Subject: robots for our press lines

We run stamping lines in several plants and look after the machines ourselves, repairs included. We need a six-axis robot arm on its own pedestal that takes sheet parts out of one press and lays them in the next. We would take 150 a year.

It must carry 100 kg at the tool flange, with another 50 kg of our valve gear on the upper arm. It must reach 3.2 m from its vertical axis to the tool face, swing ±180° at 120° a second, and repeat within 0.2 mm. Space in the dies is tight: with the arm level and the flange facing down, the front metre must pass a gap 500 mm high. A scrap conveyor 1.0 m high runs behind the machine, and whatever swings round at the back has to clear it.

These things are fixed: sixteen M20 floor anchors on a 1,340 mm circle, a tool flange to ISO 9409-1-125-6-M10, 400 V three-phase at 12 kVA, and air at 6 bar. Tool air and signals must arrive on the upper arm. Our crane allows 2,300 kg for robot and pedestal together. The hall runs from 5 to 40 °C, with press lubricant and wash water about: IP44, and IP65 at the wrist.

Our fitters must be able to change any motor in place and set the machine true again without measuring equipment. With the drives off, one person must be able to free the arm. We expect eight million transfers before the arm needs rebuilding.

This is a middle-priced machine. You build heavy machinery in small series, so we know that tooling which needs thousands of parts to pay is out, and that you have no station for finishing large parts by hand.

**Design reasoning**

## What the press line asks of the arm

The load case is 100 kg at the flange and 50 kg on the forearm, at full stretch. The 500 mm die gap keeps bulky drives out of the wrist. The conveyor sets how high the turning parts must stand. The owner repairs the machine, so motors, oil and zeroing must be reachable without dismantling joints.

## Where the weight goes

| Choice | Option | What the numbers say | Result |
|---|---|---|---|
| Forearm drive | Motor at the elbow, open chain | Axis 2 also holds the forearm's moment: load and wrist alone ask 100 × 9.81 × 2.87 + 111 × 9.81 × 2.58 ≈ 5,600 N m | Over the 4,400 rated, even with a balancer: forearm and lower arm add more than it takes off |
| | Parallelogram, driven at the shoulder | Axis 2 carries the forearm's weight only at the elbow | Chosen |
| Help for axis 2 | None | About 6,080 N m | Over 4,400 |
| | Spring balancer | About 4,220 N m | Chosen |
| Wrist motors | In the wrist | 27 kg moved 1.8 m forward adds 480 N m to axis 3, which has 530 spare; their cables enter the press | Rejected |
| | Behind the elbow, with three concentric shafts | Slim front, cables stay outside the die | Chosen |
| Tie-rod weight | Solid | Some 180 kg more, at 0.58 m, adds 1,020 N m to axis 2 | Rejected |
| | Cored, about 100 kg | Takes up to 100 × 9.81 × 0.49 = 480 N m off axis 3 | Chosen |

The lower arm is 1,050 mm long, the crank 490 mm, and the wrist centre lies 1,680 mm along the forearm and 250 mm above the elbow. The crank stays within 50 to 150° of the lower arm. At 150° the wrist centre is 2,580 mm from the shoulder. With 460 mm of shoulder offset and 295 mm of hand, the tool face reaches about 3,330 mm.

## Holding the arm up

Payload, valve gear, forearm and wrist come to about 412 kg at the elbow: 412 × 9.81 × 1.05 = 4,240 N m. Lower arm, tie rod and counterweight bring the estimate to 6,080 N m. The balancer pivots 187 mm above axis 2. With the lower arm level it pulls 10.1 kN on a 184 mm lever, which returns 1,870 N m.

Each of its two cans holds two nested springs of opposite hand. The outer one (10.5 mm wire, 19 coils, 9.4 N/mm) is compressed 360 mm at the lowest position, which gives about 765 MPa with curvature included. That is near what peened chrome-silicon wire bears for ten million strokes, so stiffer springs in these cans would tire.

Axis 2 keeps only 180 N m in hand. One kilogram on the forearm costs it 10.3 N m, so 17 kg uses that up. Forearm, hand and cheeks are therefore aluminium.

## Six drives

| Axis | Weight asks, N m | Rated / peak, N m | Motor speed at full axis speed |
|---|---|---|---|
| 1 | none | 3,100 / 7,800 | 3,050 of 3,500 rpm |
| 2 | 4,220 | 4,400 / 11,000 | 3,080 of 3,500 |
| 3 | 3,870 | 4,400 / 11,000 | 3,420 of 3,500 |
| 4 | 289 from a payload centred on the flange face | 640 / 1,220 | 3,660 of 4,000 |
| 5 | 289 from a payload centred on the flange face | 750 / 1,900 | 3,710 of 4,000 |
| 6 | only the load's offset | 410 / 1,000 | 3,430 of 4,000 |

Axes 1 to 3 use one type of 7.5 kW motor, axes 4 to 6 one of 2.5 kW, so the owner stocks two types. Axis 1 combines a 25:107 spur pair with a hollow reducer of 35.6:1, which leaves its centre free for the harness. The shoulder reducers are 171:1: 32 N m × 171 at 80% efficiency gives about 4,400 N m.

The bearing of axis 4 sees about 910 N m of tilt at rest with the load centred on the flange face, against 1,487 allowed. A thin 240 mm ball bearing ties the hubs of lower arm and crank together, so both shoulder reducers share the tilting loads.

## Long shafts in a warm forearm

Shafts of 60, 40 and 20 mm run inside one another. Over 1.38 m and 40 K the aluminium outgrows the steel by about 0.55 mm, so the shafts are located at the wrist and their rear bearings have 1 mm to slide. A bearing at mid-span raises the 20 mm shaft's estimated whirling speed to 4,300 rpm; it turns at 2,375.

## Castings, plates and pins

At 150 a year, sand moulds pay and dies do not.

| Pieces | Material | Process and what it asks |
|---|---|---|
| Base, turntable, column, lower arm, crank, tie rod, wrist body | Ductile iron | Sand cast in core packages; 3 mm stock on seats |
| Counterweight | Cast iron | Sand cast, cored, 20 mm walls |
| Forearm, hand, cheeks, covers | Aluminium A356 | Sand cast, T6; hard washers under the screws that carry an axis |
| Gear lid, motor plate | Aluminium 6061-T6 | Laser cut, bored |
| Pedestal | Mild steel S235 | Cut, rolled, welded; foot seats milled after welding |
| Horn | Steel S355 | Laser cut, bored |
| Pivot pins, shafts | 42CrMo4 | Pins turned; long shafts cut off, keywayed and ground |
| Gears | 16MnCr5 | Teeth cut, case-hardened |
| Spring cans; their lids | S235; C45 | Precision tube; turned and threaded |

Left as cut, the anchor rings' slits and the balancer guard would have square edges that can cut a fitter, and there is no hand-finishing station. The cutting shop therefore breaks them by 0.5 mm, by machine on the flat blanks, at some extra cost. On the guard's 2 mm sheet this is a note to the shop and is not drawn.

The lower arm is a box with 8 mm walls. At 200 mm from the shoulder the peak drive torque leaves 8.9 kN m, which gives about 11 MPa; stiffness and casting govern. At 1,100 mm from the elbow the forearm's 11 mm beam still carries 11,000 × 0.875 / 1.975 = 4,900 N m, about 24 MPa.

Elbow and rod ends turn on pairs of tapered roller bearings, preloaded through matched spacers, because play there would go straight into repeatability.

The pedestal is 790 mm high. If axes 2 and 3 both react at peak, the shoulder passes on 22,000 N m and up to 11,000 / 1.05 + 11,000 / 1.70 = 17 kN sideways, 1.93 m above the floor. That makes about 55,000 N m at the floor, and 4 × 55,000 / (16 × 1.34) = 10 kN on the worst anchor.

## Cables, air and letting go

Power, encoder lines, signals and air enter behind the base, hang in a loop in the pedestal and rise through axis 1. The lines twist 180° over 1.1 m. They then run inside the lower arm to a splitter behind the elbow. Tool air and signals end at fittings there, and threaded pads on the forearm take the user's own lines and valve gear.

A small board at the connector plate releases each brake at 24 V. It works only with the drives off and a spring-return key held: one hand on the key, the other on a button.

That leaves no hand to push, and no weight turns axis 1. Its brake can therefore also be released by a grip on an 8 m lead, long enough to go round the pedestal to the wrist; let go, and the brake falls in. The grip plugs into a socket below the buttons, in place of a bridge plug that closes both stop channels, so the drives stay off as long as it is in. Like the gauge pin it is a loose tool that comes with each robot; it hangs at the control cabinet.

## Building and repairing it

The order is pedestal, base, turntable and column; shoulder reducers with lower arm and crank; forearm; tie rod; long shafts and motors; wrist; balancer; harness and oil.

The shoulder motors pull straight out. The other four bring their pinions with them: 67.5 mm through an 84 mm hole at axis 1, 94 mm through 110 mm at the forearm. Before a wrist motor comes off, and its brake with it, the tool is propped and the gear case is drained; that of axis 4 also needs the harness splitter unbolted. For axes 2 and 3 the arm is first let down on its forward buffer, which two ribs in the column carry to the foot, and the forearm is propped. An 8 mm gauge pin then zeroes each joint.

## Check against the brief

| Target | Verdict |
|---|---|
| 100 kg plus 50 kg | Not surely met: at rest, with the load centred on the flange face, axis 2 is at 96% of its rating by calculation, and 17 kg too much on the forearm would use up the rest. The forearm must be weighed, the springs' pull measured and the torque of a moving cycle worked out. Loads centred further out are to be tested |
| Reach 3.2 m | Met, 3.33 m |
| ±180° at 120°/s | Met: the end stop lies at ±182°, and motor 1 turns at 3,050 of 3,500 rpm; endurance to be tested |
| Repeat within 0.2 mm | To be tested |
| 500 mm gap | Met with the forearm level: 155 + 295 = 450 mm; valve gear on the front pad may stand 100 mm high at most |
| Clear a 1.0 m conveyor | Met by the turning body, whose lowest outside part is at 1.19 m; forearm and wrist can reach lower and must be kept up as they pass, by a height limit in the controller that isn't set yet |
| Anchors, tool flange | Met: sixteen 22 mm holes on 1,340 mm; the flange has the standard's bolt circle, bore and dowel, and its front 12 mm are 160 mm across. The gauge pin's hole lies on a 184 mm circle, outside that, so the rim behind is 210 mm across |
| Air and signals on the upper arm | Met: M12 fittings on the motor plate; the air union bears 10 bar against 6 |
| 400 V, 12 kVA | Voltage met; the motors' ratings add up to 3 × 7.5 + 3 × 2.5 = 30 kW, so the draw over a transfer must be worked out and capped in the controller, then tested |
| 2,300 kg | Met: specified 1,845 kg; the pieces add up to about 2,070 kg, so weigh the first one |
| 5 to 40 °C | Expansion allowed for; to be tested |
| IP44, wrist IP65 | To be tested |
| Motor change, zeroing | Motor change met: the pinions are at least 16 mm smaller than their holes. Zeroing needs only the pin, but 0.01 mm of play at axis 3 moves the tool face 0.01 × 1,990 / 240 = 0.08 mm, so the pin's fit must be settled before release |
| Freeing the arm | Release met: one person can release any brake, and at axis 1 the grip leaves one hand to push. 200 N at the wrist, 2.5 m out, bring 200 × 2.5 = 500 N m. Whether that turns axis 1 through its gears, and weight alone the other axes, is to be tested |
| Eight million transfers | To be tested; two full dips a transfer would make 16 million strokes, past the springs' ten. The service plan therefore has the balancer exchanged whole, its cans unopened, after 4 million transfers, or 4 × 2 = 8 million strokes, which costs one spare per arm. Whether the buyer counts that as rebuilding is still to be asked, and the reducers' life to be calculated. Before the exchange the lower arm must stand upright and the yoke bolts be backed off, or the springs still pull on the pins |
| Middle price | Not costed |

Weak spots still open, and work bought outside:

- The step under the motor plate is the forearm's most strained corner and needs watching in the endurance run; its stress at peak torque must be calculated first.
- The forearm's beam and the lower arm's buffer pad may hold voids, so the first castings are X-rayed, and fed differently if they do.
- A crash at peak torque may dent the lower arm under a buffer by about 0.3 mm; the buffer seats need more iron behind them.
- Gear-flank grinding, T6 and spring peening are bought outside.

design.py (build123d, millimetres) builds the pieces and their assembly, and ends with product, the parts list, where each made piece names the folder of its shop programs. Its other words: bodies: what moves as one, the first standing still; joins: how the copies of a body hold; joints: a tree, each at 0 in the pose drawn; stops: copies that meet at the end of a range; loops: pins that close a linkage; couples: gears, screws, belts and cables; followers: pushed along until they touch; springs: their two ends; cables: drawn only; order: each copy with the way it comes from, and how far; show: about six seconds of the product at work; stands: false if it is held, hung or bolted down; mounted: what a wall, door or bench holds; pushed: stays until it is moved on; yearly: how many are made in a year; spec: the ratings, loads, sizes and flows of such a product; drives: what moves each axis; tools: tool points with their payload; tolerances: datums, sizes and fits that matter, by piece. Part 1 of 5:

FILE: design.py
"""Six-axis press-line robot with a parallelogram arm, on its drum pedestal: 100 kg at 3.2 m."""
import math
from collections import defaultdict, namedtuple
from functools import cache

from build123d import *


# ---------------------------------------------------------------- axes and pose
PEDESTAL_H = 790
SHOULDER_X, SHOULDER_Z = 460, 1140  # axis 2, from axis 1 and the feet
ARM_L, CRANK_L = 1050, 490  # the two sides of the parallelogram
TAIL_ANGLE = 200  # the forearm's tail, from its beam
FORE_L, FORE_Z = 1680, 250  # the wrist centre, from the elbow
HAND_L = 295  # wrist centre to tool face
LEAN, DROOP, TILT = 75.5, 58.5, 31.5  # axis 2 from upright, forearm below level, axis 5
RANGE_2, RANGE_3, RANGE_5 = (-49, 95), (-22, 132), (-120, 120)  # of LEAN, DROOP and TILT
FOLD = (50, 150)  # least and greatest angle between crank and lower arm
OVERRUN = 0.5  # degrees from the end of a range to its buffer
ZERO_LEAN, ZERO_DROOP, ZERO_TILT, ZERO_PIN = 30, 40, 45, 8  # the pose in which a gauge pin goes through each joint; the other axes stand at 0

# ---------------------------------------------------------------- fits and fastenings
STOCK = 3  # on the machined faces of castings
DRIVE, PRESS, SLIP = 0.06, 0.02, 0.05  # two interferences and a clearance, on the diameter
LEAD, PILOT_PLAY = 0.5, 0.1  # lead-in chamfer; clearance of the large reducers' pilots
PITCH = {3: 0.5, 4: 0.7, 6: 1, 8: 1.25, 10: 1.5, 12: 1.75, 16: 2, 20: 2.5, 24: 3}
TAP_DRILL = {3: 2.5, 4: 3.3, 6: 5, 8: 6.8, 10: 8.5, 12: 10.2, 16: 14, 20: 17.5, 24: 21}
CLEAR = {3: 3.4, 4: 4.5, 6: 6.6, 8: 9, 10: 11, 12: 13.5, 16: 17.5, 20: 22}
SINK = {6: 11, 8: 15, 10: 18, 12: 20, 16: 26, 20: 33}
FINE = {6: 1, 10: 1, 20: 1.5}  # pitches of oil and grease ports, DIN 3852
WASHER = {8: (15, 1.6), 10: (20, 2), 12: (24, 2.5)}  # hard washers, captive on the screws that carry an axis through aluminium: outside, thickness
HEAD = {3: (5.5, 2.5), 4: (7, 3), 6: (10, 5), 8: (13, 6), 10: (16, 8), 12: (18, 10), 16: (24, 14), 20: (30, 17)}  # ISO 4762: head, key
# DIN 6885 keys by shaft: width, height, depth in the shaft, length. The hollow shafts take a smaller key than solid ones of their size.
KEY = {20: (6, 6, 3.5, 20), 24: (8, 7, 4, 20), 35: (10, 8, 5, 32), 40: (6, 6, 3.5, 20), 60: (10, 8, 4.5, 20), 110: (10, 8, 4.5, 20)}
HUB_BORE = {20: 19.97, 24: 24, 35: 35, 40: 39.98, 60: 59.96, 110: 109.94}  # by shaft; the pinions slide onto their motors, the other gears are shrunk on

# ---------------------------------------------------------------- pedestal
SOLE_T, RING_T, TOP_T, DRUM_T = 15, 20, 25, 10
RING_D, SOLE_D, RING_BORE, DRUM_D, TOP_BORE = 1450, 1442, 1080, 1144, 560
ANCHOR_PCD, ANCHOR_D, ANCHORS, ANCHOR_TURN = 1340, 22, 16, 9
SLIT_W = 3  # the torch's way in from the rim
SOLES_X = (-210, 340)  # the feet stand behind and before these, on seats that are milled into the welded top plate
DRUM_H = PEDESTAL_H - SOLE_T - RING_T - TOP_T
RIBS, RIB_TOP, RIB_FOOT = 6, 200, 22

# ---------------------------------------------------------------- base and axis 1; heights from the feet
IRON_WALL = 10
FOOT_H, BOX_X, BOX_Y, BOX_H = 55, -480, 215, 295
# Rows: height, then the radius at each of BASE_ANGLES from the front.
BASE_ANGLES = (0, 12, 22, 28, 33, 39, 48, 65, 90, 115, 130, 150, 180)
BASE_ROWS = [(15, 522, 520, 440, 440, 462, 395, 352, 332, 322, 345, 400, 350, 340), (60, 520, 512, 425, 425, 452, 385, 346, 328, 318, 338, 372, 335, 330),
             (150, 478, 468, 408, 405, 425, 368, 334, 320, 310, 320, 330, 318, 315), (260, 402, 398, 372, 368, 376, 342, 318, 308, 304, 306, 308, 304, 304),
             (365, 322, 322, 320, 318, 316, 308, 302, 300, 300, 300, 300, 300, 300)]
FRONT_FOOT = [(300, 190, 20), (415, 325, 25), (470, 290, 60), (530, 120, 150)]
REAR_FOOT = [(BOX_X + 6, 190, 0), (BOX_X + 6, 275, 30), (-440, 322, 30), (-230, 322, 40), (-150, 270, 0), (-250, 190, 0)]
FOOT_BOLTS = [(x, s * y) for x, y in ((420, 268), (462, 205), (-432, 258), (-345, 280)) for s in (1, -1)]
FOOT_DOWELS, FOOT_RIB_ANGLE = [(-388, -285), (445, 240)], 37
TRAY_D, TRAY_BORE, TRAY_Z = 790, 690, (428, 478)
TRAY_NOTCHES = [s * a for a in (24, 40, 56, 72, 116, 132, 148, 164) for s in (1, -1)]  # seats for range stops
TRAY_PCD, TRAY_BOLTS = 742, [s * a for a in (32, 48, 64, 124, 140, 156) for s in (1, -1)]  # for range stops, and for eye bolts
# The end stop of axis 1 is a slider on the rear of the tray, which the turntable's lug pushes against a rib either way
LUG_R, LUG_Y, LUG_Z, LUG_BUFFER = 372, 60, 520, (60, 56, 36)
SLIDER_HALF, SLIDER_LEAD, SLIDER_TRAVEL, END_RIB = 10, 20, 22, 6  # degrees: half its length, from the lug that pushes it, either way from the rear, a rib's length
RAIL_R, RAIL_H, RAIL_PLAY, LAND_HALF = (TRAY_BORE / 2 + 2, TRAY_D / 2 - 2), 20, 0.2, 6  # the milled flanks on which it runs; half the angle of its lands
LEDGE_Z, CARRIER_Z, LID_Z, COLUMN_Z = 385, 455, 535, 555
TURRET_D = 600
RV1_D, RV1_PILOT, RV1_PCD, RV1_OUT, RV1_OUT_PCD = 440, 380, 410, 360, 320
COLUMN_PCD, LID_D, CABLE_TUBE_D = 520, 574, 76
MODULE_1, PINION_1, WHEEL_1, MOTOR_1_ANGLE, GEAR_1_Z, CENTRE_HUB = 2.5, 25, 107, 165, 497, 110
MOTOR_1_R = MODULE_1 * (PINION_1 + WHEEL_1) / 2
RV1_OUT_BOLTS = [MOTOR_1_ANGLE + a for a in range(10, 360, 20)]  # the pinion's end screw turns between two of their heads
SIDE_AT, SIDE_PAD_Y, SIDE_D, SIDE_Z = (118, 490), 326, 256, (205, 365)
PANEL_Z, PANEL_W, PANEL_H, PANEL_T = 165, 400, 230, 4
SOCKETS, BOARD_AT, BOARD_SIZE, BOARD_HOLES = [(-130, 0), (-55, 0)], (85, 0), (140, 90), (128, 78)
BUTTONS, BOARD_PLUG = [(-50 + 20 * k, 22) for k in range(6)], (-40, -32)
KEY_PLUG, KEY_SWITCH_AT, KEY_SWITCH_D, KEY_SWITCH_L, AIR_INLET = (-63, -2), (125, -70), 22, 48, (-8, -35)
GRIP_PLUG, GRIP_SOCKET_AT, GRIP_SOCKET_L = (-63, 16), (125, 70), 40  # for the grip that releases the brake of axis 1; its socket fits the key switch's hole and nut
PARTITION_X, ENTRY_AT, ENTRY_WINDOW, ENTRY_T = -305, (-70, 0), (170, 100), 12  # the wall that closes the connector box
# The lines of the harness: diameter and place in the entry plate and in the cable tube, diameter in the lower arm and place across it
Run = namedtuple("Run", "trunk entry tube branch across")
POWER, ENCODERS = Run(24, SOCKETS[1], (0, 17), 20, -12), Run(16, SOCKETS[0], (14, -9), 16, 12)
AIR, SIGNALS = Run(14, AIR_INLET, (-21, -1), 14, 31), Run(10, (SOCKETS[0][0], 30), (-6, -22), 10, -31)
LINES = (POWER, ENCODERS, AIR, SIGNALS)

# ---------------------------------------------------------------- column and shoulder
# Rows: height, rear, rear corner, middle of the side, front corner, front.
COLUMN_ROWS = [(632, -298, -149, 258, 50, 294, 226, 194, 298), (700, -238, -112, 264, 95, 288, 316, 219, 380),
               (800, -130, -42, 274, 200, 284, 460, 255, 550), (905, -18, 30, 284, 320, 290, 612, 288, 712)]
COLUMN_WINDOW = [(168, 682, 6), (40, 682, 30), (98, 886, 6), (252, 886, 6)]
CHEEK_R, CHEEK_IN, CHEEK_OUT = 222, 180, 295
CHEEK_HAUNCH = [(-50, 835), (80, 915), (-50, 915)]  # inside the funnel: it joins each cheek's rear wall to the funnel's over its whole width
SADDLE_X, SADDLE_Z = 720, (893, 930)
ARM_BUFFER, ARM_BUFFER_AT = (90, 120, 45), (160, -10, -200)  # under the lower arm
SHELF_X, SHELF_Z = (540, 625), 862  # the underside of the shelf that it strikes
SHELF_RIB, SHELF_RIB_Y = [(650, 870), (530, 880), (460, 840), (286, 670), (286, 600), (650, 600)], (22, 36)  # two ribs behind the front wall carry the shelf down to the foot
HEEL_R, HEEL_Y, HEEL_STOP = 252, -140, 294  # the buffer behind the lower arm's hub, and the angle at which the column meets it
ZERO_R, ZERO_ANGLE, ZERO_Y = 240, 195, 168  # where the gauge pin goes from lower arm and crank into the cheeks
CLAMP_POSTS, POST_R, REAR_POST_R, POST_Z = (-68, -145, 68), 334, 316, 650
RV2_D, RV2_PILOT, RV2_PCD, RV2_OUT, RV2_OUT_PCD, RV2_SCREWS = 400, 350, 374, 290, 240, 36
HUB_Y, RV2_SEAT, COVER_IN, COVER_OUT, MOTOR_Y, HORN_Y = 165, 255, 290, 312, 345, 366  # from the middle plane
HORN_T, HORN_BOLTS = 25, [(x, 120) for x in (-80, -48, -16, 16, 48, 80)]
HORN_DOWELS = [(x, HORN_BOLTS[0][1]) for x in (-64, 64)]
Motor = namedtuple("Motor", "square notch length flange pilot pcd screw shaft reach shoulder")
MAIN_MOTOR = Motor(208, 46, 335, 18, 180, 230, 12, 35, 55, 45)
WRIST_MOTOR = Motor(130, 26, 232, 12, 110, 145, 8, 24, 50, 35)
SHAFT_SHOULDER, END_WASHER, END_WASHER_T = 18, {35: 43, 24: 32}, 4  # a pinion is clamped between its motor's shaft shoulder and an end washer, by shaft

# ---------------------------------------------------------------- lower arm, crank, tie rod, counterweight
# Rows of a sculpted body: place along it, from and to across, from and to the other way, corner radius.
ARM_ROWS = [(0, -150, 50, -182, 182, 30), (200, -150, 54, -185, 164, 30), (400, -135, 92, -184, 134, 30), (590, -105, 92, -174, 114, 28),
            (760, -86, 86, -157, 103, 26), (915, -82, 82, -135, 98, 24), (ARM_L, -80, 80, -108, 106, 22)]
ARM_WALL, ARM_HUB_D, ARM_HEAD_D, ARM_HEAD_Y = 8, 374, 224, 85
CRANK_ROWS = [(60, 66, 158, -140, 140, 16), (200, 66, 156, -104, 112, 16), (260, 62, 146, -62, 94, 14), (310, -55, 122, -46, 80, 12), (350, -93, 100, -60, 72, 10), (CRANK_L, -93, 93, -58, 58, 8)]
CRANK_HUB_D, CRANK_FORK, TAIL_FORK, FORK_GAP, FORK_D, PIN_D, PIN_SEAT, PIN_SHOULDER = 330, 95, 78, 36, 120, 40, 50, 24
CRANK_WINDOW_Y, CRANK_WINDOW_R = 65, 40  # half the width of the window into which the tie rod folds, and its corners in the crank's floor
ROD_ROWS = [(0, -30, 30, -46, 46, 6), (75, -30, 30, -25, 62, 6), (118, -62, 62, -5, 92, 8), (230, -62, 62, 20, 132, 8), (600, -62, 62, 20, 132, 8),
            (740, -62, 62, 4, 126, 8), (860, -62, 62, -8, 92, 8), (950, -30, 30, -25, 62, 6), (ARM_L, -30, 30, -46, 46, 6)]
ROD_WALL, ROD_EYE_D, ROD_EYE_Y, WEIGHT_SEAT = 8, 104, 32, 136
ROD_BUFFER = (335, 150, 90, 26)  # place, length, width, thickness
WEIGHT_SIDE = [(660, 420, 12), (736, 238, 12), (733, 60, 12), (595, 85, 12), (465, 70, 25), (430, 115, 60), (414, 195, 30), (462, 332, 20)]
WEIGHT_TAB = [(272, 136, 5), (290, 120, 5), (430, 172), (430, 232)]
WEIGHT_Y, WEIGHT_WALL = 232, 20  # cored
WEIGHT_BOLTS = [(x, y) for x in (490, 690) for y in (-34, 34)]

# ---------------------------------------------------------------- elbow and forearm
ELBOW_D, ELBOW_Y, ELBOW_GAP, ELBOW_BOSS_D, ELBOW_CAP_D, ELBOW_CAP_PCD, ELBOW_END_PCD = 100, 180, 90, 256, 236, 200, 74
FORE_WALL = 11
CROTCH_R = 40  # where the prongs of the elbow's fork leave the front wall
BEAM_ROWS = [(105, -88, 88, 106, 398, 14), (240, -83, 83, 133, 415, 14), (337, -81, 81, 153, 421, 14), (515, -78, 78, 186, 404, 14),
             (700, -76, 76, 191, 377, 14), (890, -75, 75, 188, 341, 16), (1100, -73, 73, 182, 310, 24), (1342, -72, 72, 178, 296, 36)]
BEAM_TUBE = [(720, 104, 308), (1342, 152, FORE_Z)]  # place, diameter, height of the round that grows out of the beam
# Rows: height, rear, half width there, where the sides turn in, front, half width.
ROOT_ROWS = [(-50, -418, 55, -130, 103, 156), (0, -385, 68, -125, 110, 158), (90, -262, 134, -110, 117, 159), (220, -88, 156, -30, 130, 159),
             (285, -20, 156, 40, 137, 158), (340, 2, 155, 60, 143, 157), (412, 8, 153, 70, 150, 155)]
TAIL_ROWS = [(0, -168, 168, -126, 124, 12), (150, -160, 160, -122, 108, 12), (300, -120, 120, -100, 86, 12), (430, -80, 80, -70, 67, 10), (CRANK_L, -76, 76, -58, 58, 8)]
TAIL_POCKET = [(365, -62, 14), (290, 52, 20), (150, 72, 10), (150, -88, 10)]
FORE_PADS = [(490, 416), (1195, 352)]  # place and top of the dress pads
CASE_X, CASE_Y, CASE_Z, BULKHEAD_X = 15, 140, (128, 394), 118  # gear case
CASE_POCKETS = [(-140, -92, 402), (62, 130, 414)]  # they core out the two pads on its roof: from and to across, top
PLATE_BOLTS = [(-126, 144), (-130, 245), (0, 397), (143, 258), (5, 130), (-65, 130)]
PLATE_DOWELS = [(-130, 195), (50, 400)]
MODULE_W, PINION_W, WHEEL_W, GEAR_W = 2, 45, 65, 20
WRIST_MOTOR_R = MODULE_W * (PINION_W + WHEEL_W) / 2
WRIST_MOTOR_ANGLE = {4: -37, 5: 47, 6: 133}
WHEEL_X = {4: 88, 5: 58, 6: 28}  # rear faces of the three wheels
SHAFT = {4: (60, 47, 288), 5: (40, 28, 50), 6: (20, 0, 19)}  # diameter, bore, front end from the wrist centre
FLOAT = 1  # the steel shafts are located at the wrist; their rear bearings slide as the aluminium forearm warms
SHIM, LIP, THRUST_T = 1, 2, 4  # the shims that set each mitre gear's mesh; the lip on which a shaft ends in its gear; a needle thrust bearing
TIP_X, TIP_D = (1338, 1376), 228
RV4_D, RV4_PCD, RV4_OUT, RV4_OUT_PCD, RV4_BACK, RV4_SEAT, RV4_FACE = 216, 200, 176, 158, 326, FORE_L - TIP_X[1], 282

# ---------------------------------------------------------------- wrist; from the wrist centre
NECK_ROWS = [(-264, -70, 70, -70, 70, 66), (-215, -56, 56, -57, 57, 34), (-150, -55, 55, -56, 56, 22), (-100, -60, 56, -60, 60, 22), (-30, -62, 58, -64, 64, 22)]
NECK_X, NECK_BOLTS = 262, [m + a for m in (0, 180) for a in (-50, -30, -10, 10, 30, 50)]
NECK_BUFFER, NECK_BUFFER_SLOPE = (-238, 95), 33  # the hand's pads land flat on these at 123 degrees
RV5_D, RV5_PILOT, RV5_PCD, RV5_OUT, RV5_SEAT, RV5_FACE = 304, 236, 276, 216, 108, 178
NEAR_Y, NEAR_SKIRT, NEAR_R, BRIDGE_R, BRIDGE_BOLTS, BRIDGE_DOWELS = 208, 136, 131, 175, (-27, -19, -8, 0, 8, 19, 27), (-13.5, 13.5)
CARRIER_BIG = (160, [m + a for m in (60, 180, 300) for a in (-11, 11)])
CARRIER_SMALL = (196, [m + a for m in (60, 180, 300) for a in (-29, -19, 0, 19, 29)])
FAR_Y, FAR_R, FAR_END_R, FAR_COVER_T = (66, 120), 108, 82, 14
LAY_X = MODULE_W * WHEEL_W  # the lay shaft of axis 6
FAR_BOLTS = [(LAY_X + x, z) for x, z in ((36, 42), (-8, 44), (-8, -44), (36, -42))]
FAR_COVER_BOLTS = [(-90, 0), (LAY_X + 75, 0), *[(x, s * z) for x, z in ((-45, 78), (65, 80), (LAY_X + 44, 61)) for s in (1, -1)]]
Mitre = namedtuple("Mitre", "module teeth face bore hub back end stop recess")
MITRE_BEARING = 55  # from the wrist centre
SMALL_MITRE = Mitre(2.5, 20, 10, 20, 36, 32, 44 - SHIM, SHAFT[6][2], 0)
LARGE_MITRE = Mitre(3, 26, 12, 40, 55 + PRESS, MITRE_BEARING - SHIM, 73, SHAFT[5][2], SHAFT[5][2] - LIP)
CROSS_Y, CROSS_WHEEL_Y, CROSS_BEARINGS = (SMALL_MITRE.stop, 116), 94, (44, 74)
RV6_D, RV6_PILOT, RV6_PCD, RV6_OUT, RV6_OUT_PCD, RV6_SEAT, RV6_FACE = 214, 150, 194, 130, 102, 240, 270
RETAINERS, RETAINER_T, WEB_X = {5: (82, 106), 6: (55, 76)}, 4, 194  # bore and bolt circle of the rings that take the mitre gears' thrust; the web in the hand
TOOL_D, TOOL_PCD, TOOL_BORE = 160, 125, 80  # ISO 9409-1-125-6-M10
TOOL_STEP, TOOL_RIM_D = 12, 210  # so far behind the tool face, a wider rim takes the gauge pin

# ---------------------------------------------------------------- balancer; along it from its rear pivot
HORN_Z, BALANCER_Y = 187, -343
EYE_PIN, EYE_SHOULDER, EYE_HALF, PISTON_HUB = 35, 43, 18, 10
BALANCER_DX, BALANCER_DZ = ARM_L * math.sin(math.radians(LEAN)), ARM_L * math.cos(math.radians(LEAN)) - HORN_Z
BALANCER_L = math.hypot(BALANCER_DX, BALANCER_DZ)
STACK_Z, CAN_D, CAN_BORE, CAN_THREAD, CAN_L, CAN_FRONT, CAN_LID = 56, 108, 100, 102, 540, 125, 16
BRACKET_X, PULL_ROD_D, PISTON_X, PISTON_T, YOKE_X = (150, 190), 30, 696, 22, (-93, 50)
SPRING_L = PISTON_X - (BALANCER_L - CAN_FRONT - CAN_L + CAN_LID)
SPRINGS = {"outer": (10.5, 98, 19), "inner": (8, 74, 25.5)}  # wire, outside, active coils; of opposite hands, ground and shot-peened
SPRING_FREE = 620  # together they pull with 4.1 kN when the arm stands upright, and with 10.7 kN at its lowest
GUARD_X, GUARD_R, GUARD_T, GUARD_TAIL, GUARD_RELIEF, GUARD_NOTCH = (200, 908), 57, 2, (68, 36), (280, 20), (812, 46)
GUARD_BOLTS = [(x, z) for x in (160, 181) for z in (-36, 36)]

X, Y, Z = Vector(1, 0, 0), Vector(0, 1, 0), Vector(0, 0, 1)
CUT = Mode.SUBTRACT
SIDE_VIEW = Plane.XZ  # draws in x and z; its offsets run toward -y


# ================================================================ places and patterns
def polar(r, degrees):
    return r * math.cos(math.radians(degrees)), r * math.sin(math.radians(degrees))


def facing(way, x=0, y=0, z=0):
    """The plane through a point that looks along way."""
    return Plane((x, y, z), x_dir=Y if abs(way.X) > 0.5 else X, z_dir=way)


def spots(plane, points):
    return [Plane(plane.from_local_coords((u, v, 0)), plane.x_dir, plane.z_dir) for u, v in points]


def ring(plane, pcd, count, start=0):
    """Places on a bolt circle: so many evenly, or at the angles listed."""
    angles = [start + 360 * k / count for k in range(count)] if isinstance(count, int) else count
    return spots(plane, [polar(pcd / 2, a) for a in angles])


def corners(w, h):
    return [(u * w / 2, v * h / 2) for u, v in ((1, 1), (-1, 1), (-1, -1), (1, -1))]


def oblong(u0, u1, v0, v1, r=0):
    return [(u0, v0, r), (u1, v0, r), (u1, v1, r), (u0, v1, r)]


def hexagon(flats):
    return [polar(flats / math.sqrt(3), 60 * k) for k in range(6)]


def both_sides(half):
    """An outline from its upper half."""
    return [*half, *[(p[0], -p[1], *p[2:]) for p in reversed(half)]]


# ================================================================ sketches and features
def outline(points):
    """A closed wire through corners (u, v) or (u, v, radius)."""
    ends, edges = [], []
    for k, p in enumerate(points):
        here, r = Vector(p[0], p[1]), p[2] if len(p) > 2 else 0
        a, b = ((Vector(q[0], q[1]) - here).normalized() for q in (points[k - 1], points[(k + 1) % len(points)]))
        half = math.acos(max(-1, min(1, a.dot(b)))) / 2
        ends.append((here + a * (r / math.tan(half)), here + (a + b).normalized() * (r / math.sin(half) - r), here + b * (r / math.tan(half))) if r else (here,))
    for this, after in zip(ends, ends[1:] + ends[:1]):
        edges += [Edge.make_three_point_arc(*this)] if len(this) == 3 else []
        edges.append(Edge.make_line(this[-1], after[0]))
    return Wire(edges)


def belt(r0, r1, span):
    """The outline round two circles, the second one span along u."""
    a = math.degrees(math.acos((r0 - r1) / span))
    p, q = Vector(*polar(r0, a)), Vector(*polar(r1, a)) + X * span
    p2, q2 = Vector(p.X, -p.Y), Vector(q.X, -q.Y)
    return Wire([Edge.make_three_point_arc(p, (-r0, 0), p2), Edge.make_line(p2, q2), Edge.make_three_point_arc(q2, (span + r1, 0), q), Edge.make_line(q, p)])


def prism(plane, shape, start, end, mode=Mode.ADD, edge=0):
    """Extrudes an outline between two offsets of a plane; edge rounds both ends."""
    face = plane.offset(min(start, end)) * Face(shape if isinstance(shape, Wire) else outline(shape))
    solid = extrude(face, abs(end - start), dir=plane.z_dir, mode=Mode.PRIVATE).solid()
    if edge:
        ends = solid.faces().sort_by(Axis(plane.origin, plane.z_dir))
        solid = solid.fillet(edge, [*ends[0].edges(), *ends[-1].edges()])
    add(solid, mode=mode)


def stocked_pad(plane, shape, depth):
    """A cast pad that is faced to the plane. Its stock tapers, so that the cut leaves a 1 mm chamfer all round."""
    prism(plane, shape, -depth, -1)
    extrude(plane.offset(-1) * Face(outline(shape)), STOCK + 1, dir=plane.z_dir, taper=45)


def disc(plane, d, start, end, mode=Mode.ADD):
    with Locations(plane.offset((start + end) / 2)):
        Cylinder(d / 2, abs(end - start), mode=mode)


def broken(profile):
    """The corners (r, z) of a turned profile whose points are (diameter, z) or (diameter, z, chamfer)."""
    points, out = [Vector(p[0] / 2, p[1]) for p in profile], []
    for k, p in enumerate(profile):
        near = (points[k - 1], points[(k + 1) % len(points)])
        out += [points[k] + (q - points[k]).normalized() * p[2] for q in near] if len(p) > 2 and p[2] else [points[k]]
    return [(p.X, p.Y) for p in out]


def spun(profile):
    return Solid.revolve(SIDE_VIEW * Face(outline(broken(profile))), 360, Axis.Z)


def turn(profile, plane=Plane.XY, mode=Mode.ADD):
    revolve(plane * (SIDE_VIEW * Face(outline(broken(profile)))), Axis(plane.origin, plane.z_dir), mode=mode)


def sleeve(bore, d, start, end, lead=LEAD):
    """The profile of a plain ring, tube or pin."""
    inner = lead if bore else 0
    return [(bore, start, inner), (d, start, lead), (d, end, lead), (bore, end, inner)]


def smooth(rows, count=13):
    """Rows at even steps, on curves through the given ones that never overshoot."""
    rates = [[(v - u) / (b[0] - a[0]) for u, v in zip(a, b)] for a, b in zip(rows, rows[1:])]
    slopes = [rates[0], *([2 * p * q / (p + q) if p * q > 0 else 0 for p, q in zip(a, b)] for a, b in zip(rates, rates[1:])), rates[-1]]
    out = []
    for i in range(count):
        x = rows[0][0] + (rows[-1][0] - rows[0][0]) * i / (count - 1)
        k = max(j for j in range(len(rows) - 1) if rows[j][0] <= x)
        h = rows[k + 1][0] - rows[k][0]
        t = (x - rows[k][0]) / h
        out.append([(1 + 2 * t) * (1 - t) ** 2 * a + t * (1 - t) ** 2 * h * p + t * t * (3 - 2 * t) * b + t * t * (t - 1) * h * q
                    for a, b, p, q in zip(rows[k], rows[k + 1], slopes[k], slopes[k + 1])])
    return out


def skin(plane, sections, mode=Mode.ADD, ruled=False):
    """Lofts through (offset, outline) pairs."""
    loft([plane.offset(at) * Face(wire) for at, wire in sections], ruled=ruled, mode=mode)


def sculpt(plane, rows, wall=0, mode=Mode.ADD, ruled=False, count=13):
    """A body through rows of rounded oblongs; with wall, the room inside it."""
    rows, sections = rows if ruled else smooth(rows, count), []
    for k, row in enumerate(rows):
        a, b = rows[max(k - 1, 0)], rows[min(k + 1, len(rows) - 1)]
        sides = [row[i] + wall * math.hypot(1, (b[i] - a[i]) / (b[0] - a[0])) * (1 if i % 2 else -1) for i in range(1, 5)]
        r = min(max(row[5] - wall, 5), (sides[1] - sides[0]) / 2 - 2, (sides[3] - sides[2]) / 2 - 2)
        sections.append((row[0], outline(oblong(*sides, r))))
    skin(plane, sections, mode, ruled)


# Machined features. "at" looks out of the metal: the floor of a seat, spigot or flat, the mouths of holes.
Seat = namedtuple("Seat", "at d high hole lead fit", defaults=(0, 0, False))  # a round face or recess, with the hole in its floor
Spigot = namedtuple("Spigot", "at d high outer lead", defaults=(LEAD,))  # a round boss, and the face round it
Flat = namedtuple("Flat", "at w h high r", defaults=(STOCK + 1, 10))
Track = namedtuple("Track", "at r half high w", defaults=(20,))  # a curved slot about the plane's x: mean radius, half its angle
Holes = namedtuple("Holes", "at d depth size thread sink ream pitch washer", defaults=(0, 0, 0, False, 0, False))


def faced(at, d, hole=0):
    return Seat(at, d, STOCK + 1, hole)


def bored(mouth, d, depth, hole=None, lead=LEAD):
    """A fitting bore; it goes through unless the hole in its floor is given."""
    return Seat(mouth.offset(-depth), d, depth, d if hole is None else hole, lead, True)


def tapped(at, size, depth):
    return Holes(at, TAP_DRILL[size], depth + 3 * PITCH[size], size, depth, pitch=PITCH[size])


def ported(at, depth, size=10):
    """Ports for plugs and nipples."""
    return Holes(at, size - FINE[size], depth + 3 * FINE[size], size, depth, pitch=FINE[size])


def cleared(at, size, depth, sink=0, washer=False):
    return Holes(at, CLEAR[size], depth + 2, size, 0, sink, washer=washer)


def sink_d(holes):
    return WASHER[holes.size][0] + 1 if holes.washer else SINK[holes.size]


def reamed(at, d, depth):
    return Holes(at, d, depth, ream=True)


def cutters(cut):
    """The solids that a machined feature takes away."""
    if isinstance(cut, Flat):
        return [cut.at * Solid.extrude(Face(outline(oblong(-cut.w / 2, cut.w / 2, -cut.h / 2, cut.h / 2, cut.r))), Z * cut.high)]
    if isinstance(cut, Track):
        with BuildPart(mode=Mode.PRIVATE) as slot:
            with BuildSketch():
                SlotArc(Edge.make_circle(cut.r, start_angle=-cut.half, end_angle=cut.half), cut.w)
            extrude(amount=cut.high, dir=Z)
        return [cut.at * slot.solid()]
    if isinstance(cut, Spigot):
        nose = [(cut.d - 2 * cut.lead - 2, cut.high + 1), (cut.d, cut.high - cut.lead)] if cut.lead else [(cut.d, cut.high + 1)]
        return [cut.at * spun([(cut.d, 0), (cut.outer, 0), (cut.outer, cut.high + 1), *nose])]
    if isinstance(cut, Seat):
        mouth = [(cut.d, cut.high - cut.lead), (cut.d + 2 * cut.lead, cut.high)] if cut.lead else [(cut.d, cut.high)]
        return [cut.at * spun([(0, 0), (cut.d, 0), *mouth, (0, cut.high)])]
    wide, deep = (cut.size, cut.thread) if cut.thread else (sink_d(cut), cut.sink) if cut.sink else (cut.d, 0)
    step = [(cut.d, -deep), (wide, -deep)] if deep else []
    drill = spun([(0, -cut.depth - 0.3 * cut.d), (cut.d, -cut.depth), *step, (wide, 1), (0, 1)])
    return [at * drill for at in cut.at]


def machine(cuts):
    for cut in cuts.values():
        add(cutters(cut), mode=CUT)


def cast_piece(outside, rooms, cuts):
    """A casting: its outside, less the cored rooms, then machined."""
    with BuildPart() as piece:
        add(outside)
        for room in rooms:
            add(room, mode=CUT)
        machine(cuts)
    return piece.part


def turned_piece(profile, cuts=None):
    with BuildPart() as piece:
        turn(profile)
        machine(cuts or {})
    return piece.part


def plate_piece(shape, thickness, cuts=None):
    with BuildPart() as piece:
        prism(Plane.XY, shape, 0, thickness)
        machine(cuts or {})
    return piece.part


def motor_holes(plane, motor):
    return ring(plane, motor.pcd, 4, 45)


# ================================================================ pedestal
def anchor_holes(thickness):
    return Holes(ring(facing(Z, z=thickness), ANCHOR_PCD, ANCHORS), ANCHOR_D, thickness + 2)


def anchor_ring(d, thickness):
    with BuildPart() as plate:
        turn([(RING_BORE, 0), (d, 0, LEAD), (d, thickness, LEAD), (RING_BORE, thickness)])
        machine({"anchors": anchor_holes(thickness)})
        half, wide = SLIT_W / 2, SLIT_W / 2 + LEAD + 1
        for k in range(ANCHORS):  # the slits' edges are broken on both faces and at the rim
            turned = (0, 0, 360 * k / ANCHORS)
            prism(Plane.YZ.rotated(turned), [(-wide, -1), (wide, -1), (half, LEAD), (half, thickness - LEAD), (wide, thickness + 1), (-wide, thickness + 1), (-half, thickness - LEAD), (-half, LEAD)],
                  ANCHOR_PCD / 2, d / 2 + 1, CUT)
            prism(Plane.XY.rotated(turned), [(d / 2 - half - LEAD, 0), (d / 2 + 1, wide), (d / 2 + 1, -wide)], -1, thickness + 1, CUT)
    return plate.part


def make_sole_ring():
    return anchor_ring(SOLE_D, SOLE_T)


def make_floor_ring():
    return anchor_ring(RING_D, RING_T)


def make_drum_half():
    with BuildPart() as half:
        turn(sleeve(DRUM_D - 2 * DRUM_T, DRUM_D, 0, DRUM_H, 0))
        split(bisect_by=Plane.YZ)
    return half.part


def make_pedestal_rib():
    return plate_piece([(0, 0), (0, DRUM_H), (-RIB_TOP, DRUM_H), (-RIB_TOP, DRUM_H - 40), (-RIB_FOOT, 0)], DRUM_T)


TOP_PLATE_CUTS = {
    "front seat": Flat(facing(Z, SOLES_X[1] + 130, 0, TOP_T), 260, 1000),
    **{f"rear seat {s}": Flat(facing(Z, SOLES_X[0] - 136, s * 256, TOP_T), 272, 144) for s in (1, -1)},
    "tooling": Holes(ring(facing(Z, z=TOP_T + STOCK), TOP_BORE + 30, 6), 8.5, TOP_T + STOCK + 2),
    "feet": tapped(spots(facing(Z, z=TOP_T), FOOT_BOLTS), 20, TOP_T + 6),
    "dowels": reamed(spots(facing(Z, z=TOP_T), FOOT_DOWELS), 16, TOP_T + 3),
}


def top_plate_blank():
    return turned_piece(sleeve(TOP_BORE, DRUM_D + 6, 0, TOP_T + STOCK, 0))


def make_top_plate():
    with BuildPart() as plate:
        add(top_plate_blank())
        machine(TOP_PLATE_CUTS)
    return plate.part


# ================================================================ base
PANEL = facing(-X, BOX_X, 0, PANEL_Z)
PANEL_BOLTS = [*corners(PANEL_W - 24, PANEL_H - 24), (0, PANEL_H / 2 - 12), (0, 12 - PANEL_H / 2)]
SIDE_PAD = facing(Y, SIDE_AT[0], SIDE_PAD_Y, 280)
SIDE_PORT, EARTH_SEAT = facing(-Y, SIDE_AT[0], SIDE_PAD_Y - 20, 280), Plane((BOX_X + 19, -10, 90), x_dir=Z, z_dir=-X)
ZERO_PAD, ZERO_BOLTS, ZERO_DOWELS = facing(X, 428), [(-65, 410), (38, 418)], [(-40, 422), (14, 422)]
ENTRY_SEAT, ENTRY_BOLTS = facing(-X, PARTITION_X, ENTRY_AT[0], PANEL_Z), corners(ENTRY_WINDOW[0] + 10, ENTRY_WINDOW[1] + 24)
DRAIN_SEAT, DRAIN_BOSS_L = facing(Y, -40, 322, 220), 30  # the oil of axis 1 is let out here
TRAY_HOLES = ring(facing(Z, z=LEDGE_Z + STOCK), 530, 6, 30)  # the first drains the tray; the others hold the casting on the mill, and are plugged
TRAY_DRAIN = facing(-Z, *TRAY_HOLES[0].offset(-34).origin)
BASE_CUTS = {
    "front foot": Flat(facing(-Z, 410), 250, 670),
    "rear feet": Flat(facing(-Z, -315), 360, 670),
    "ledge": faced(facing(Z, z=LEDGE_Z), RV1_D + 10, RV1_PILOT),
    "pilot": bored(facing(Z, z=LEDGE_Z), RV1_PILOT, 32),
    "panel face": Flat(PANEL, 2 * BOX_Y + 20, BOX_H + 60),
    "side pad": Flat(SIDE_PAD, 110, 110, 12),
    "zeroing pad": Flat(spots(ZERO_PAD, [(-12, 415)])[0], 170, 60),
    **{f"rail {s}": Track(Plane((0, 0, TRAY_Z[1] - RAIL_H), x_dir=-X, z_dir=Z), r + s * 10, SLIDER_TRAVEL + LAND_HALF + 0.5, RAIL_H + 1) for s, r in zip((-1, 1), RAIL_R)},
    "tooling": ported(TRAY_HOLES, 37),
    "reducer": tapped(ring(facing(Z, z=LEDGE_Z), RV1_PCD, 24), 12, 35),
    "feet": cleared(spots(facing(Z, z=FOOT_H), FOOT_BOLTS), 20, FOOT_H, 13),
    "dowels": reamed([facing(-Z, x, y) for x, y in FOOT_DOWELS], 16, 24),
    "panel": tapped(spots(PANEL, PANEL_BOLTS), 6, 15),
    "side housing": cleared(spots(SIDE_PORT, corners(64, 64)), 10, 20),
    "drip way": ported([SIDE_PAD], 24),
    "oil drain": ported([DRAIN_SEAT], DRAIN_BOSS_L + 3),
    "entry plate": tapped(spots(ENTRY_SEAT, ENTRY_BOLTS), 6, IRON_WALL + 3),
    "tray": tapped(ring(facing(Z, z=TRAY_Z[1]), TRAY_PCD, TRAY_BOLTS), 12, 24),
    "earth": tapped([EARTH_SEAT], 8, 17),
    "zeroing arm": tapped(spots(ZERO_PAD, ZERO_BOLTS), 10, 22),
    "zeroing dowels": reamed(spots(ZERO_PAD, ZERO_DOWELS), 8, 14),
}


def base_section(row, wall=0):
    half = [polar(r - wall * (1.25 if a < 45 else 1), a) for r, a in zip(row[1:], BASE_ANGLES)]
    points = [*[(x, -y) for x, y in half[::-1]], *half[1:]]
    around = [180 - a for a in BASE_ANGLES[::-1]] + [180 + a for a in BASE_ANGLES[1:]]
    return row[0], Wire([Edge.make_spline(points, [-Y * math.radians(row[-1])] * 2, parameters=around, scale=False)])


@cache
def base_outside():
    with BuildPart() as base:
        skin(Plane.XY, [base_section(row) for row in BASE_ROWS])
        prism(SIDE_VIEW, [(-215, 0), (-170, 28, 60), (60, 62, 900), (290, 40, 30), (300, 0)], -400, 400, CUT)  # the arch between the feet
        prism(Plane.XY, both_sides(FRONT_FOOT), -STOCK, FOOT_H, edge=5)
        stocked_pad(PANEL, oblong(-BOX_Y, BOX_Y, PANEL_Z - BOX_H, PANEL_Z - 20, 14), 280)
        for s in (1, -1):
            prism(Plane.XY, [(x, s * y, r) for x, y, r in REAR_FOOT], -STOCK, FOOT_H, edge=5)
            prism(SIDE_VIEW.rotated((0, 0, s * FOOT_RIB_ANGLE)), [(340, 45), (462, 45), (434, 190, 300), (335, 335), (320, 335)], -8, 8)  # the rib over each front foot
        turn([(0, LEDGE_Z - 31), (610, LEDGE_Z - 31), (TRAY_BORE, 378), (TRAY_BORE, 398), (TRAY_BORE + 24, 400), (TRAY_BORE + 24, TRAY_Z[0]),
              (TRAY_D, TRAY_Z[0], 5), (TRAY_D, TRAY_Z[1], 3), (0, TRAY_Z[1])])
        stocked_pad(SIDE_PAD, oblong(-50, 50, -50, 50, 10), 85)
        disc(DRAIN_SEAT, 30, -DRAIN_BOSS_L, 0)
        stocked_pad(ZERO_PAD, oblong(-82, 58, 394, 436, 16), 92)
        prism(Plane.YZ, [(-128, 50), (-92, 84, 40), (92, 84, 40), (128, 50)], 470, 527)  # the front foot is arched in the middle
        prism(Plane.YZ, [(-128, -5), (-92, 28, 40), (92, 28, 40), (128, -5)], 280, 560, CUT)
        prism(Plane.XY, oblong(SOLES_X[0] - 6, SOLES_X[1] + 6, -400, 400), -5, 2 * STOCK, CUT)
    return base.part


@cache
def base_rooms():
    with BuildPart() as inside:
        skin(Plane.XY, [base_section(row, IRON_WALL) for row in [(-10, *BASE_ROWS[0][1:]), *BASE_ROWS[1:]]])
        prism(Plane.YZ, oblong(IRON_WALL - BOX_Y, BOX_Y - IRON_WALL, 20 + IRON_WALL, BOX_H - IRON_WALL, 20), BOX_X + 20, -175)
        prism(PANEL, oblong(24 - PANEL_W / 2, PANEL_W / 2 - 24, 24 - PANEL_H / 2, PANEL_H / 2 - 24, 12), -30, 20)
        turn([(0, LEDGE_Z - 31), (RV1_D + 20, LEDGE_Z - 31), (RV1_D + 120, LEDGE_Z - 18), (0, LEDGE_Z - 18)], mode=CUT)
        prism(SIDE_PAD, oblong(-41, 41, -41, 41, 6), -100, -20)
        prism(EARTH_SEAT, oblong(-68, 13, -13, 13, 6), -28, 0, CUT)
        for top, front in ((20 + IRON_WALL, BOX_X), (BOX_H, PARTITION_X)):  # floor and front wall of the connector box
            prism(Plane.YZ, oblong(-BOX_Y, BOX_Y, 20, top), front, PARTITION_X + IRON_WALL, CUT)
        prism(ENTRY_SEAT, [(*at, 10) for at in corners(*ENTRY_WINDOW)], -IRON_WALL - 1, 1)
        disc(DRAIN_SEAT, 30, -DRAIN_BOSS_L, 0, CUT)
        disc(TRAY_DRAIN, 30, -20, 0, CUT)
        for s in (1, -1):  # the ledge feeds each rib's root through this pad as it freezes
            prism(SIDE_VIEW.rotated((0, 0, s * FOOT_RIB_ANGLE)), [(330, 300), (284, 366), (330, 366)], -10, 10, CUT)
    with BuildPart() as tray:
        turn([(0, LEDGE_Z + STOCK), (TRAY_BORE - 24, LEDGE_Z + STOCK, 6), (TRAY_BORE - 24, 408), (TRAY_BORE, 416), (TRAY_BORE, TRAY_Z[1] + 20), (0, TRAY_Z[1] + 20)])
        for angle, half, deep in [*[(a, 22, 24) for a in TRAY_NOTCHES], (94, 90, 34), (-94, 90, 34)]:
            prism(Plane.YZ.rotated((0, 0, angle)), [(-half, TRAY_Z[1] - deep, 4), (half, TRAY_Z[1] - deep, 4), (half + 8, TRAY_Z[1] + 10), (-half - 8, TRAY_Z[1] + 10)], 300, TRAY_D / 2 + 10)
        end = 180 - SLIDER_TRAVEL - SLIDER_HALF
        for s in (1, -1):
            prism(Plane.XY, [polar(r, s * a) for r, a in ((308, end), (360, end), (360, end - END_RIB), (308, end - END_RIB))], LEDGE_Z, TRAY_Z[1] - 2, CUT)
    return [inside.part, tray.part]


def make_base():
    return cast_piece(base_outside(), base_rooms(), BASE_CUTS)


ZERO_ARM_T = 15
ZERO_ARM_SHAPE = [(-92, 386, 22), (-44, 386, 14), (-28, 402, 8), (56, 402, 20), (146, 434, 20), (207, 450, 5), (209, 485, 5), (172, 480, 5), (159, 457, 8), (123, 465, 12),
                  (99, 567, 40), (113, 608, 5), (-24, 608, 5), (-17, 541, 20), (-42, 509, 12), (-91, 516, 5), (-95, 458, 20)]
ZERO_ARM_CUTS = {"screws": cleared(spots(facing(Z, z=ZERO_ARM_T), ZERO_BOLTS), 10, ZERO_ARM_T), "dowels": reamed(spots(facing(Z, z=ZERO_ARM_T), ZERO_DOWELS), 8, ZERO_ARM_T + 3),
                 "zero": reamed([facing(Z, 0, LUG_Z, ZERO_ARM_T)], ZERO_PIN, ZERO_ARM_T + 3)}


def make_zeroing_arm():
    return plate_piece(ZERO_ARM_SHAPE, ZERO_ARM_T, ZERO_ARM_CUTS)


SLIDER_OUT, SLIDER_TOP = TRAY_D / 2 + 26, TRAY_Z[1] + 9
SLIDER_CUTS = {
    **{f"land {s}": Track(facing(-Z, z=TRAY_Z[1]), r + s * (RAIL_PLAY - 10), SLIDER_HALF + 3, RAIL_H) for s, r in zip((-1, 0, 1), (RAIL_R[0], sum(RAIL_R) / 2, RAIL_R[1]))},
    "keepers": tapped([facing(X, SLIDER_OUT, y, TRAY_Z[0] - 9) for y in (-40, 40)], 16, 34),  # two screws reach under the tray's rim
}


@cache
def slider_outside():
    slope = math.tan(math.radians(SLIDER_HALF))
    with BuildPart() as slider:
        prism(Plane.XY, both_sides([(x, x * slope) for x in (TURRET_D / 2 + 8, SLIDER_OUT)]), TRAY_Z[0] - 30, SLIDER_TOP)
        turn([(TURRET_D, 380), (TRAY_D + 4, 380), (TRAY_D + 4, TRAY_Z[1]), (TRAY_BORE - 4, TRAY_Z[1]), (TRAY_BORE - 4, TRAY_Z[0]), (TURRET_D, TRAY_Z[0])], mode=CUT)
        prism(Plane.XY, both_sides([polar(r, LAND_HALF) for r in (RAIL_R[0] - 10, RAIL_R[1] + 10)]), TRAY_Z[1] - RAIL_H + 2, SLIDER_TOP)
        flank = [Vector(LUG_R + along, -LUG_Y - LUG_BUFFER[2]).rotate(Axis.Z, SLIDER_LEAD) for along in (-38, 38)]
        prism(Plane.XY, both_sides([(p.X, p.Y, 4) for p in flank]), SLIDER_TOP, LUG_Z + 30)
    return slider.part


def make_stop_slider():
    return cast_piece(slider_outside(), [], SLIDER_CUTS)


# The side housing is a vented drip pot: a hose brings it the press lubricant and wash water that the tray catches, and its plug empties it
SIDE_FOOT = facing(-Y, 0, SIDE_PAD_Y - SIDE_AT[1], 280)
SIDE_PCD, SIDE_PLUG_ANGLE, SIDE_LUGS = SIDE_D - 24, -35, (-15, 105, 225)
SIDE_HOUSING_CUTS = {
    "rim": faced(facing(-Z, z=SIDE_Z[0]), SIDE_D + 50, SIDE_D - 48),
    "foot": Flat(SIDE_FOOT, 110, 110),
    "lid": tapped(ring(facing(-Z, z=SIDE_Z[0]), SIDE_PCD, 6), 8, 20),
    "screws": tapped(spots(SIDE_FOOT, corners(64, 64)), 10, 22),
    "drip way": Holes([SIDE_FOOT], 12, 18),
    "vent": Holes([facing(-X, -86, 0, 425)], 4, 14),
}


@cache
def side_housing_outside():
    with BuildPart() as housing:
        turn([(0, SIDE_Z[0] - STOCK), (SIDE_D, SIDE_Z[0] - STOCK), (SIDE_D - 4, SIDE_Z[1] - 14, 5), (SIDE_D - 40, SIDE_Z[1] - 10), (SIDE_D - 44, SIDE_Z[1], 3),
              (176, SIDE_Z[1], 4), (170, 442, 10), (84, 442, 3), (78, 432), (0, 432)])
        prism(SIDE_FOOT, oblong(-48, 48, -48, 48, 10), -80, STOCK)
        for angle in SIDE_LUGS:
            prism(Plane.XY.rotated((0, 0, angle)), oblong(110, SIDE_D / 2 + 14, -13, 13, 6), SIDE_Z[0] - STOCK, 300)
            prism(Plane.XY.rotated((0, 0, angle - 25)), oblong(60, 104, -20, 20, 8), SIDE_Z[1] - 5, 418)
    return housing.part


@cache
def side_housing_rooms():
    with BuildPart() as room:
        turn([(0, SIDE_Z[0] - 20), (SIDE_D - 48, SIDE_Z[0] - 20), (SIDE_D - 48, SIDE_Z[0] + 30), (SIDE_D - 18, SIDE_Z[0] + 45), (SIDE_D - 20, SIDE_Z[1] - 22, 3), (SIDE_D - 56, SIDE_Z[1] - 18, 4), (SIDE_D - 59, SIDE_Z[1] - 9), (158, SIDE_Z[1] - 9, 7), (154, 433, 8), (98, 433), (92, 424), (0, 424)])
        disc(SIDE_FOOT, 66, -100, -14)
        for angle in SIDE_LUGS:
            prism(Plane.XY.rotated((0, 0, angle - 25)), oblong(60, 95, -11, 11, 5), SIDE_Z[1] - 25, 409)
    return [room.part]


def make_side_housing():
    return cast_piece(side_housing_outside(), side_housing_rooms(), SIDE_HOUSING_CUTS)


SUMP_PLUG = facing(X, 70, 0, -88)
SUMP_CUTS = {"rim": faced(facing(Z), SIDE_D + 50, SIDE_D - 48), "plug face": faced(SUMP_PLUG, 40),
             "screws": cleared(ring(facing(-Z, z=-42), SIDE_PCD, 6, SIDE_PLUG_ANGLE), 8, 42, 18), "plug": ported([SUMP_PLUG], 22, 20)}


@cache
def sump_outside():
    with BuildPart() as sump:
        turn([(0, -42), (SIDE_D - 2, -42, 3), (SIDE_D, STOCK), (0, STOCK)])
        prism(Plane.XY, oblong(-10, 70 + STOCK, -38, 38, 12), -140, -30, edge=6)
        prism(Plane.XY.rotated((0, 0, -15 - SIDE_PLUG_ANGLE)), oblong(110, SIDE_D / 2 + 18, -17, 17, 5), -52, STOCK)
    return sump.part


@cache
def sump_rooms():
    with BuildPart() as room:
        turn([(0, -32), (SIDE_D - 52, -32, 8), (SIDE_D - 48, 20), (0, 20)])
        prism(Plane.XY, oblong(0, 52, -28, 28, 8), -128, -20)
    return [room.part]


def make_sump():
    return cast_piece(sump_outside(), sump_rooms(), SUMP_CUTS)


# ================================================================ axis 1
COLUMN_BOLTS = [a for a in range(0, 360, 20) if abs(a - MOTOR_1_ANGLE) > 30]
COLUMN_DOWELS = (90, 270)
MOTOR_1_AT = Plane((*polar(MOTOR_1_R, MOTOR_1_ANGLE), 0), x_dir=(*polar(1, MOTOR_1_ANGLE), 0), z_dir=Z)


def from_below(z, angles):
    return [facing(-Z, *polar(COLUMN_PCD / 2, a), z) for a in angles]


LUG, LUG_ROOM = oblong(280, 420, -LUG_Y, LUG_Y, 10), oblong(306, 398, 20 - LUG_Y, LUG_Y - 20, 8)
TURNTABLE_CUTS = {
    "lid seat": Seat(facing(Z, z=LID_Z), LID_D + 4, 21, 420),
    "floor": Seat(facing(Z, z=CARRIER_Z + 22), RV1_OUT, STOCK + 1, 280),
    "pilot": bored(facing(-Z, z=CARRIER_Z - 6), RV1_OUT, 6, 150),
    "carrier": cleared(ring(facing(Z, z=CARRIER_Z + 22), RV1_OUT_PCD, RV1_OUT_BOLTS), 16, 22),
    "column": tapped(ring(facing(Z, z=LID_Z), COLUMN_PCD, COLUMN_BOLTS), 16, 32),
    "dowels": reamed(ring(facing(Z, z=LID_Z), COLUMN_PCD, COLUMN_DOWELS), 16, 31),
    "tooling": ported(ring(facing(Z, z=CARRIER_Z + 25), 386, 4, 45), 35),  # plugged afterwards
    "buffers": tapped([facing(Y * s, LUG_R, s * LUG_Y, LUG_Z) for s in (1, -1)], 10, 24),
    "zero": reamed([facing(X, LUG[1][0], 0, LUG_Z)], ZERO_PIN, 26),
}


@cache
def turntable_outside():
    with BuildPart() as table:
        turn([(0, CARRIER_Z - 6), (448, CARRIER_Z - 6, 12), (448, LID_Z - 27, 5), (TURRET_D - 16, LID_Z - 27, 4), (TURRET_D - 14, 440), (TURRET_D, 440), (TURRET_D, COLUMN_Z - 1), (0, COLUMN_Z - 1)])
        prism(Plane.XY, LUG[1:3] + [(293, LUG_Y), (293, -LUG_Y)], SLIDER_TOP + 4, COLUMN_Z - 1)
        for angle in (60, 180, 300):  # the flange feeds the floor through these pads as it freezes
            prism(Plane.XY.rotated((0, 0, angle)), oblong(204, 238, -20, 20, 6), CARRIER_Z + 2, LID_Z - 20)
    return table.part

@cache
def turntable_rooms():
    with BuildPart() as room:
        turn([(0, 420), (150, 420), (150, CARRIER_Z + 18), (276, CARRIER_Z + 18), (286, CARRIER_Z + 25), (420, CARRIER_Z + 25, 8), (420, COLUMN_Z + 15), (0, COLUMN_Z + 15)])
    with BuildPart() as lug:
        prism(Plane.XY, LUG_ROOM, 460, COLUMN_Z + 15)
    return [room.part, lug.part]


def make_turntable():
    return cast_piece(turntable_outside(), turntable_rooms(), TURNTABLE_CUTS)


LID_T = COLUMN_Z - LID_Z
LID_TOP, TUBE_PCD, JUNCTION_AT = facing(Z, z=LID_T), 98, (140, 0)
JUNCTION, JUNCTION_BOLTS = (70, 170, 50), [(0, 97), (0, -97)]
GEAR_LID_CUTS = {
    "motor": bored(MOTOR_1_AT.offset(LID_T), MAIN_MOTOR.pilot, 6, 84),
    "pinion": bored(MOTOR_1_AT.offset(LID_T - 6), 84, LID_T - 5.5, lead=0),
    "tube": bored(LID_TOP, CABLE_TUBE_D, LID_T + 0.5),
    "motor screws": tapped(motor_holes(MOTOR_1_AT.offset(LID_T), MAIN_MOTOR), 12, LID_T + 4),
    "oil": ported(spots(LID_TOP, [(30, 170)]), LID_T + 4),  # for filling; the breather's dipstick shows the level, at the middle of the wheel
    "tube screws": tapped(ring(LID_TOP, TUBE_PCD, 4, 45), 6, 12),
    "junction": tapped(spots(facing(Z, *JUNCTION_AT, LID_T), JUNCTION_BOLTS), 6, 12),
    "column": cleared(ring(LID_TOP, COLUMN_PCD, COLUMN_BOLTS), 16, LID_T),
    "dowels": reamed(ring(LID_TOP, COLUMN_PCD, COLUMN_DOWELS), 16, LID_T + 3),
}


def make_gear_lid():
    return plate_piece(Wire.make_circle(LID_D / 2), LID_T, GEAR_LID_CUTS)


SEAL_TRACK = (75, LID_T + 2, LID_T + 30)  # diameter, from and to: the lip seal in the centre gear runs here
CABLE_TUBE = [(66, -6, 2), (112, -6, 1), (112, 0, LEAD), (CABLE_TUBE_D - SLIP, 0), (CABLE_TUBE_D - SLIP, LID_T), SEAL_TRACK[:2], SEAL_TRACK[::2], (72, SEAL_TRACK[2] + 6), (72, 235, 1), (66, 235, 1.5)]
CABLE_TUBE_CUTS = {"screws": cleared(ring(facing(-Z, z=-6), TUBE_PCD, 4, 45), 6, 6)}


def make_cable_tube():
    return turned_piece(CABLE_TUBE, CABLE_TUBE_CUTS)


# ================================================================ column
def shoulder(s, y):
    return facing(Y * s, SHOULDER_X, s * y, SHOULDER_Z)


def clamp_seat(angle):
    return Plane((*polar(POST_R if abs(angle) < 90 else REAR_POST_R, angle), POST_Z), x_dir=(*polar(1, angle + 90), 0), z_dir=Z)


def leaning(lean):
    """The lower arm's side view, in the column."""
    return Plane((SHOULDER_X, 0, SHOULDER_Z), x_dir=X.rotate(Axis.Y, lean - 90), z_dir=-Y)


def zero_seat(s):
    x, z = polar(ZERO_R, ZERO_ANGLE)
    return facing(-Y * s, SHOULDER_X + x, s * CHEEK_IN, SHOULDER_Z + z)


COLUMN_RING, BOLT_WINDOWS = facing(Z, z=COLUMN_Z + 24), (200, 220)  # two screws lie under the rear wall
COLUMN_SCREWS = cleared(ring(COLUMN_RING, COLUMN_PCD, COLUMN_BOLTS), 16, 24)
COLUMN_CUTS = {
    "foot": faced(facing(-Z, z=COLUMN_Z), TURRET_D + 6, 470),
    **{f"{name} {s}": cut for s in (1, -1) for name, cut in {
        "recess": Seat(shoulder(s, RV2_SEAT), RV2_D, CHEEK_OUT - RV2_SEAT + 1, RV2_PILOT),
        "pilot": bored(shoulder(s, RV2_SEAT), RV2_PILOT, 32),
        "reducer": tapped(ring(shoulder(s, RV2_SEAT), RV2_PCD, RV2_SCREWS, 5), 10, 22)}.items()},
    "ring": faced(COLUMN_RING, COLUMN_PCD + 30, 476),
    "screws": cleared(from_below(COLUMN_Z, COLUMN_BOLTS), 16, 24),
    "dowels": reamed(from_below(COLUMN_Z, COLUMN_DOWELS), 16, 30),
    "zero": reamed([zero_seat(s) for s in (1, -1)], ZERO_PIN, 16),
    "posts": tapped([Plane(clamp_seat(a).from_local_coords((0, -18, -70)), Z, -clamp_seat(a).y_dir) for a in CLAMP_POSTS], 8, 12),
    "clamps": tapped([p for a in CLAMP_POSTS for p in spots(clamp_seat(a), [(0, -6)])], 8, 18),
}


def column_section(row, wall=0):
    """Four arcs: rear, side, front, side."""
    z, rear, xr, yr, xm, ym, xk, yk, front = row
    r, m, k = (xr + wall, yr - wall), (xm, ym - wall), (xk - 1.7 * wall, yk - wall)
    r2, m2, k2 = ((x, -y) for x, y in (r, m, k))
    return z, Wire([Edge.make_three_point_arc(*arc) for arc in ((k2, (front - 1.9 * wall, 0), k), (k, m, r), (r, (rear + 1.5 * wall, 0), r2), (r2, m2, k2))])


def cheek_side(wall, drop=0):
    """A cheek from the side: the ring round axis 2, and its flanks down to the funnel."""
    at = lambda a: Vector(SHOULDER_X, SHOULDER_Z) + Vector(*polar(CHEEK_R - wall, a))
    rear, front = Vector(22 + 0.8 * wall, SADDLE_Z[0] + 2 - drop), Vector(608 - 2.2 * wall, SADDLE_Z[0] + 2 - drop)
    knee = Vector(668 - wall, 985)
    return Wire([Edge.make_line(rear, front), Edge.make_spline([front, knee, at(0)], [Vector(1, 0.9), Y]), Edge.make_three_point_arc(at(0), at(90), at(146)), Edge.make_line(at(146), rear)])


def anvils(mode=Mode.ADD):
    """What the two buffers of axis 2 strike: a shelf, and a block behind the saddle."""
    (rear, front), z = SHELF_X, SHELF_Z
    prism(SIDE_VIEW, [(rear, z), (front, z - 5), (700, 900), (700, 912), (596, 928), (rear, 890)], -80, 96, mode)
    top, low = (Vector(SHOULDER_X, SHOULDER_Z) + Vector(*polar(HEEL_R + r, HEEL_STOP)) for r in (-22, 24))
    prism(SIDE_VIEW, [(top.X, top.Y), (low.X, low.Y), (672, low.Y), (690, 912), (596, 928)], -HEEL_Y - 34, -HEEL_Y + 34, mode)
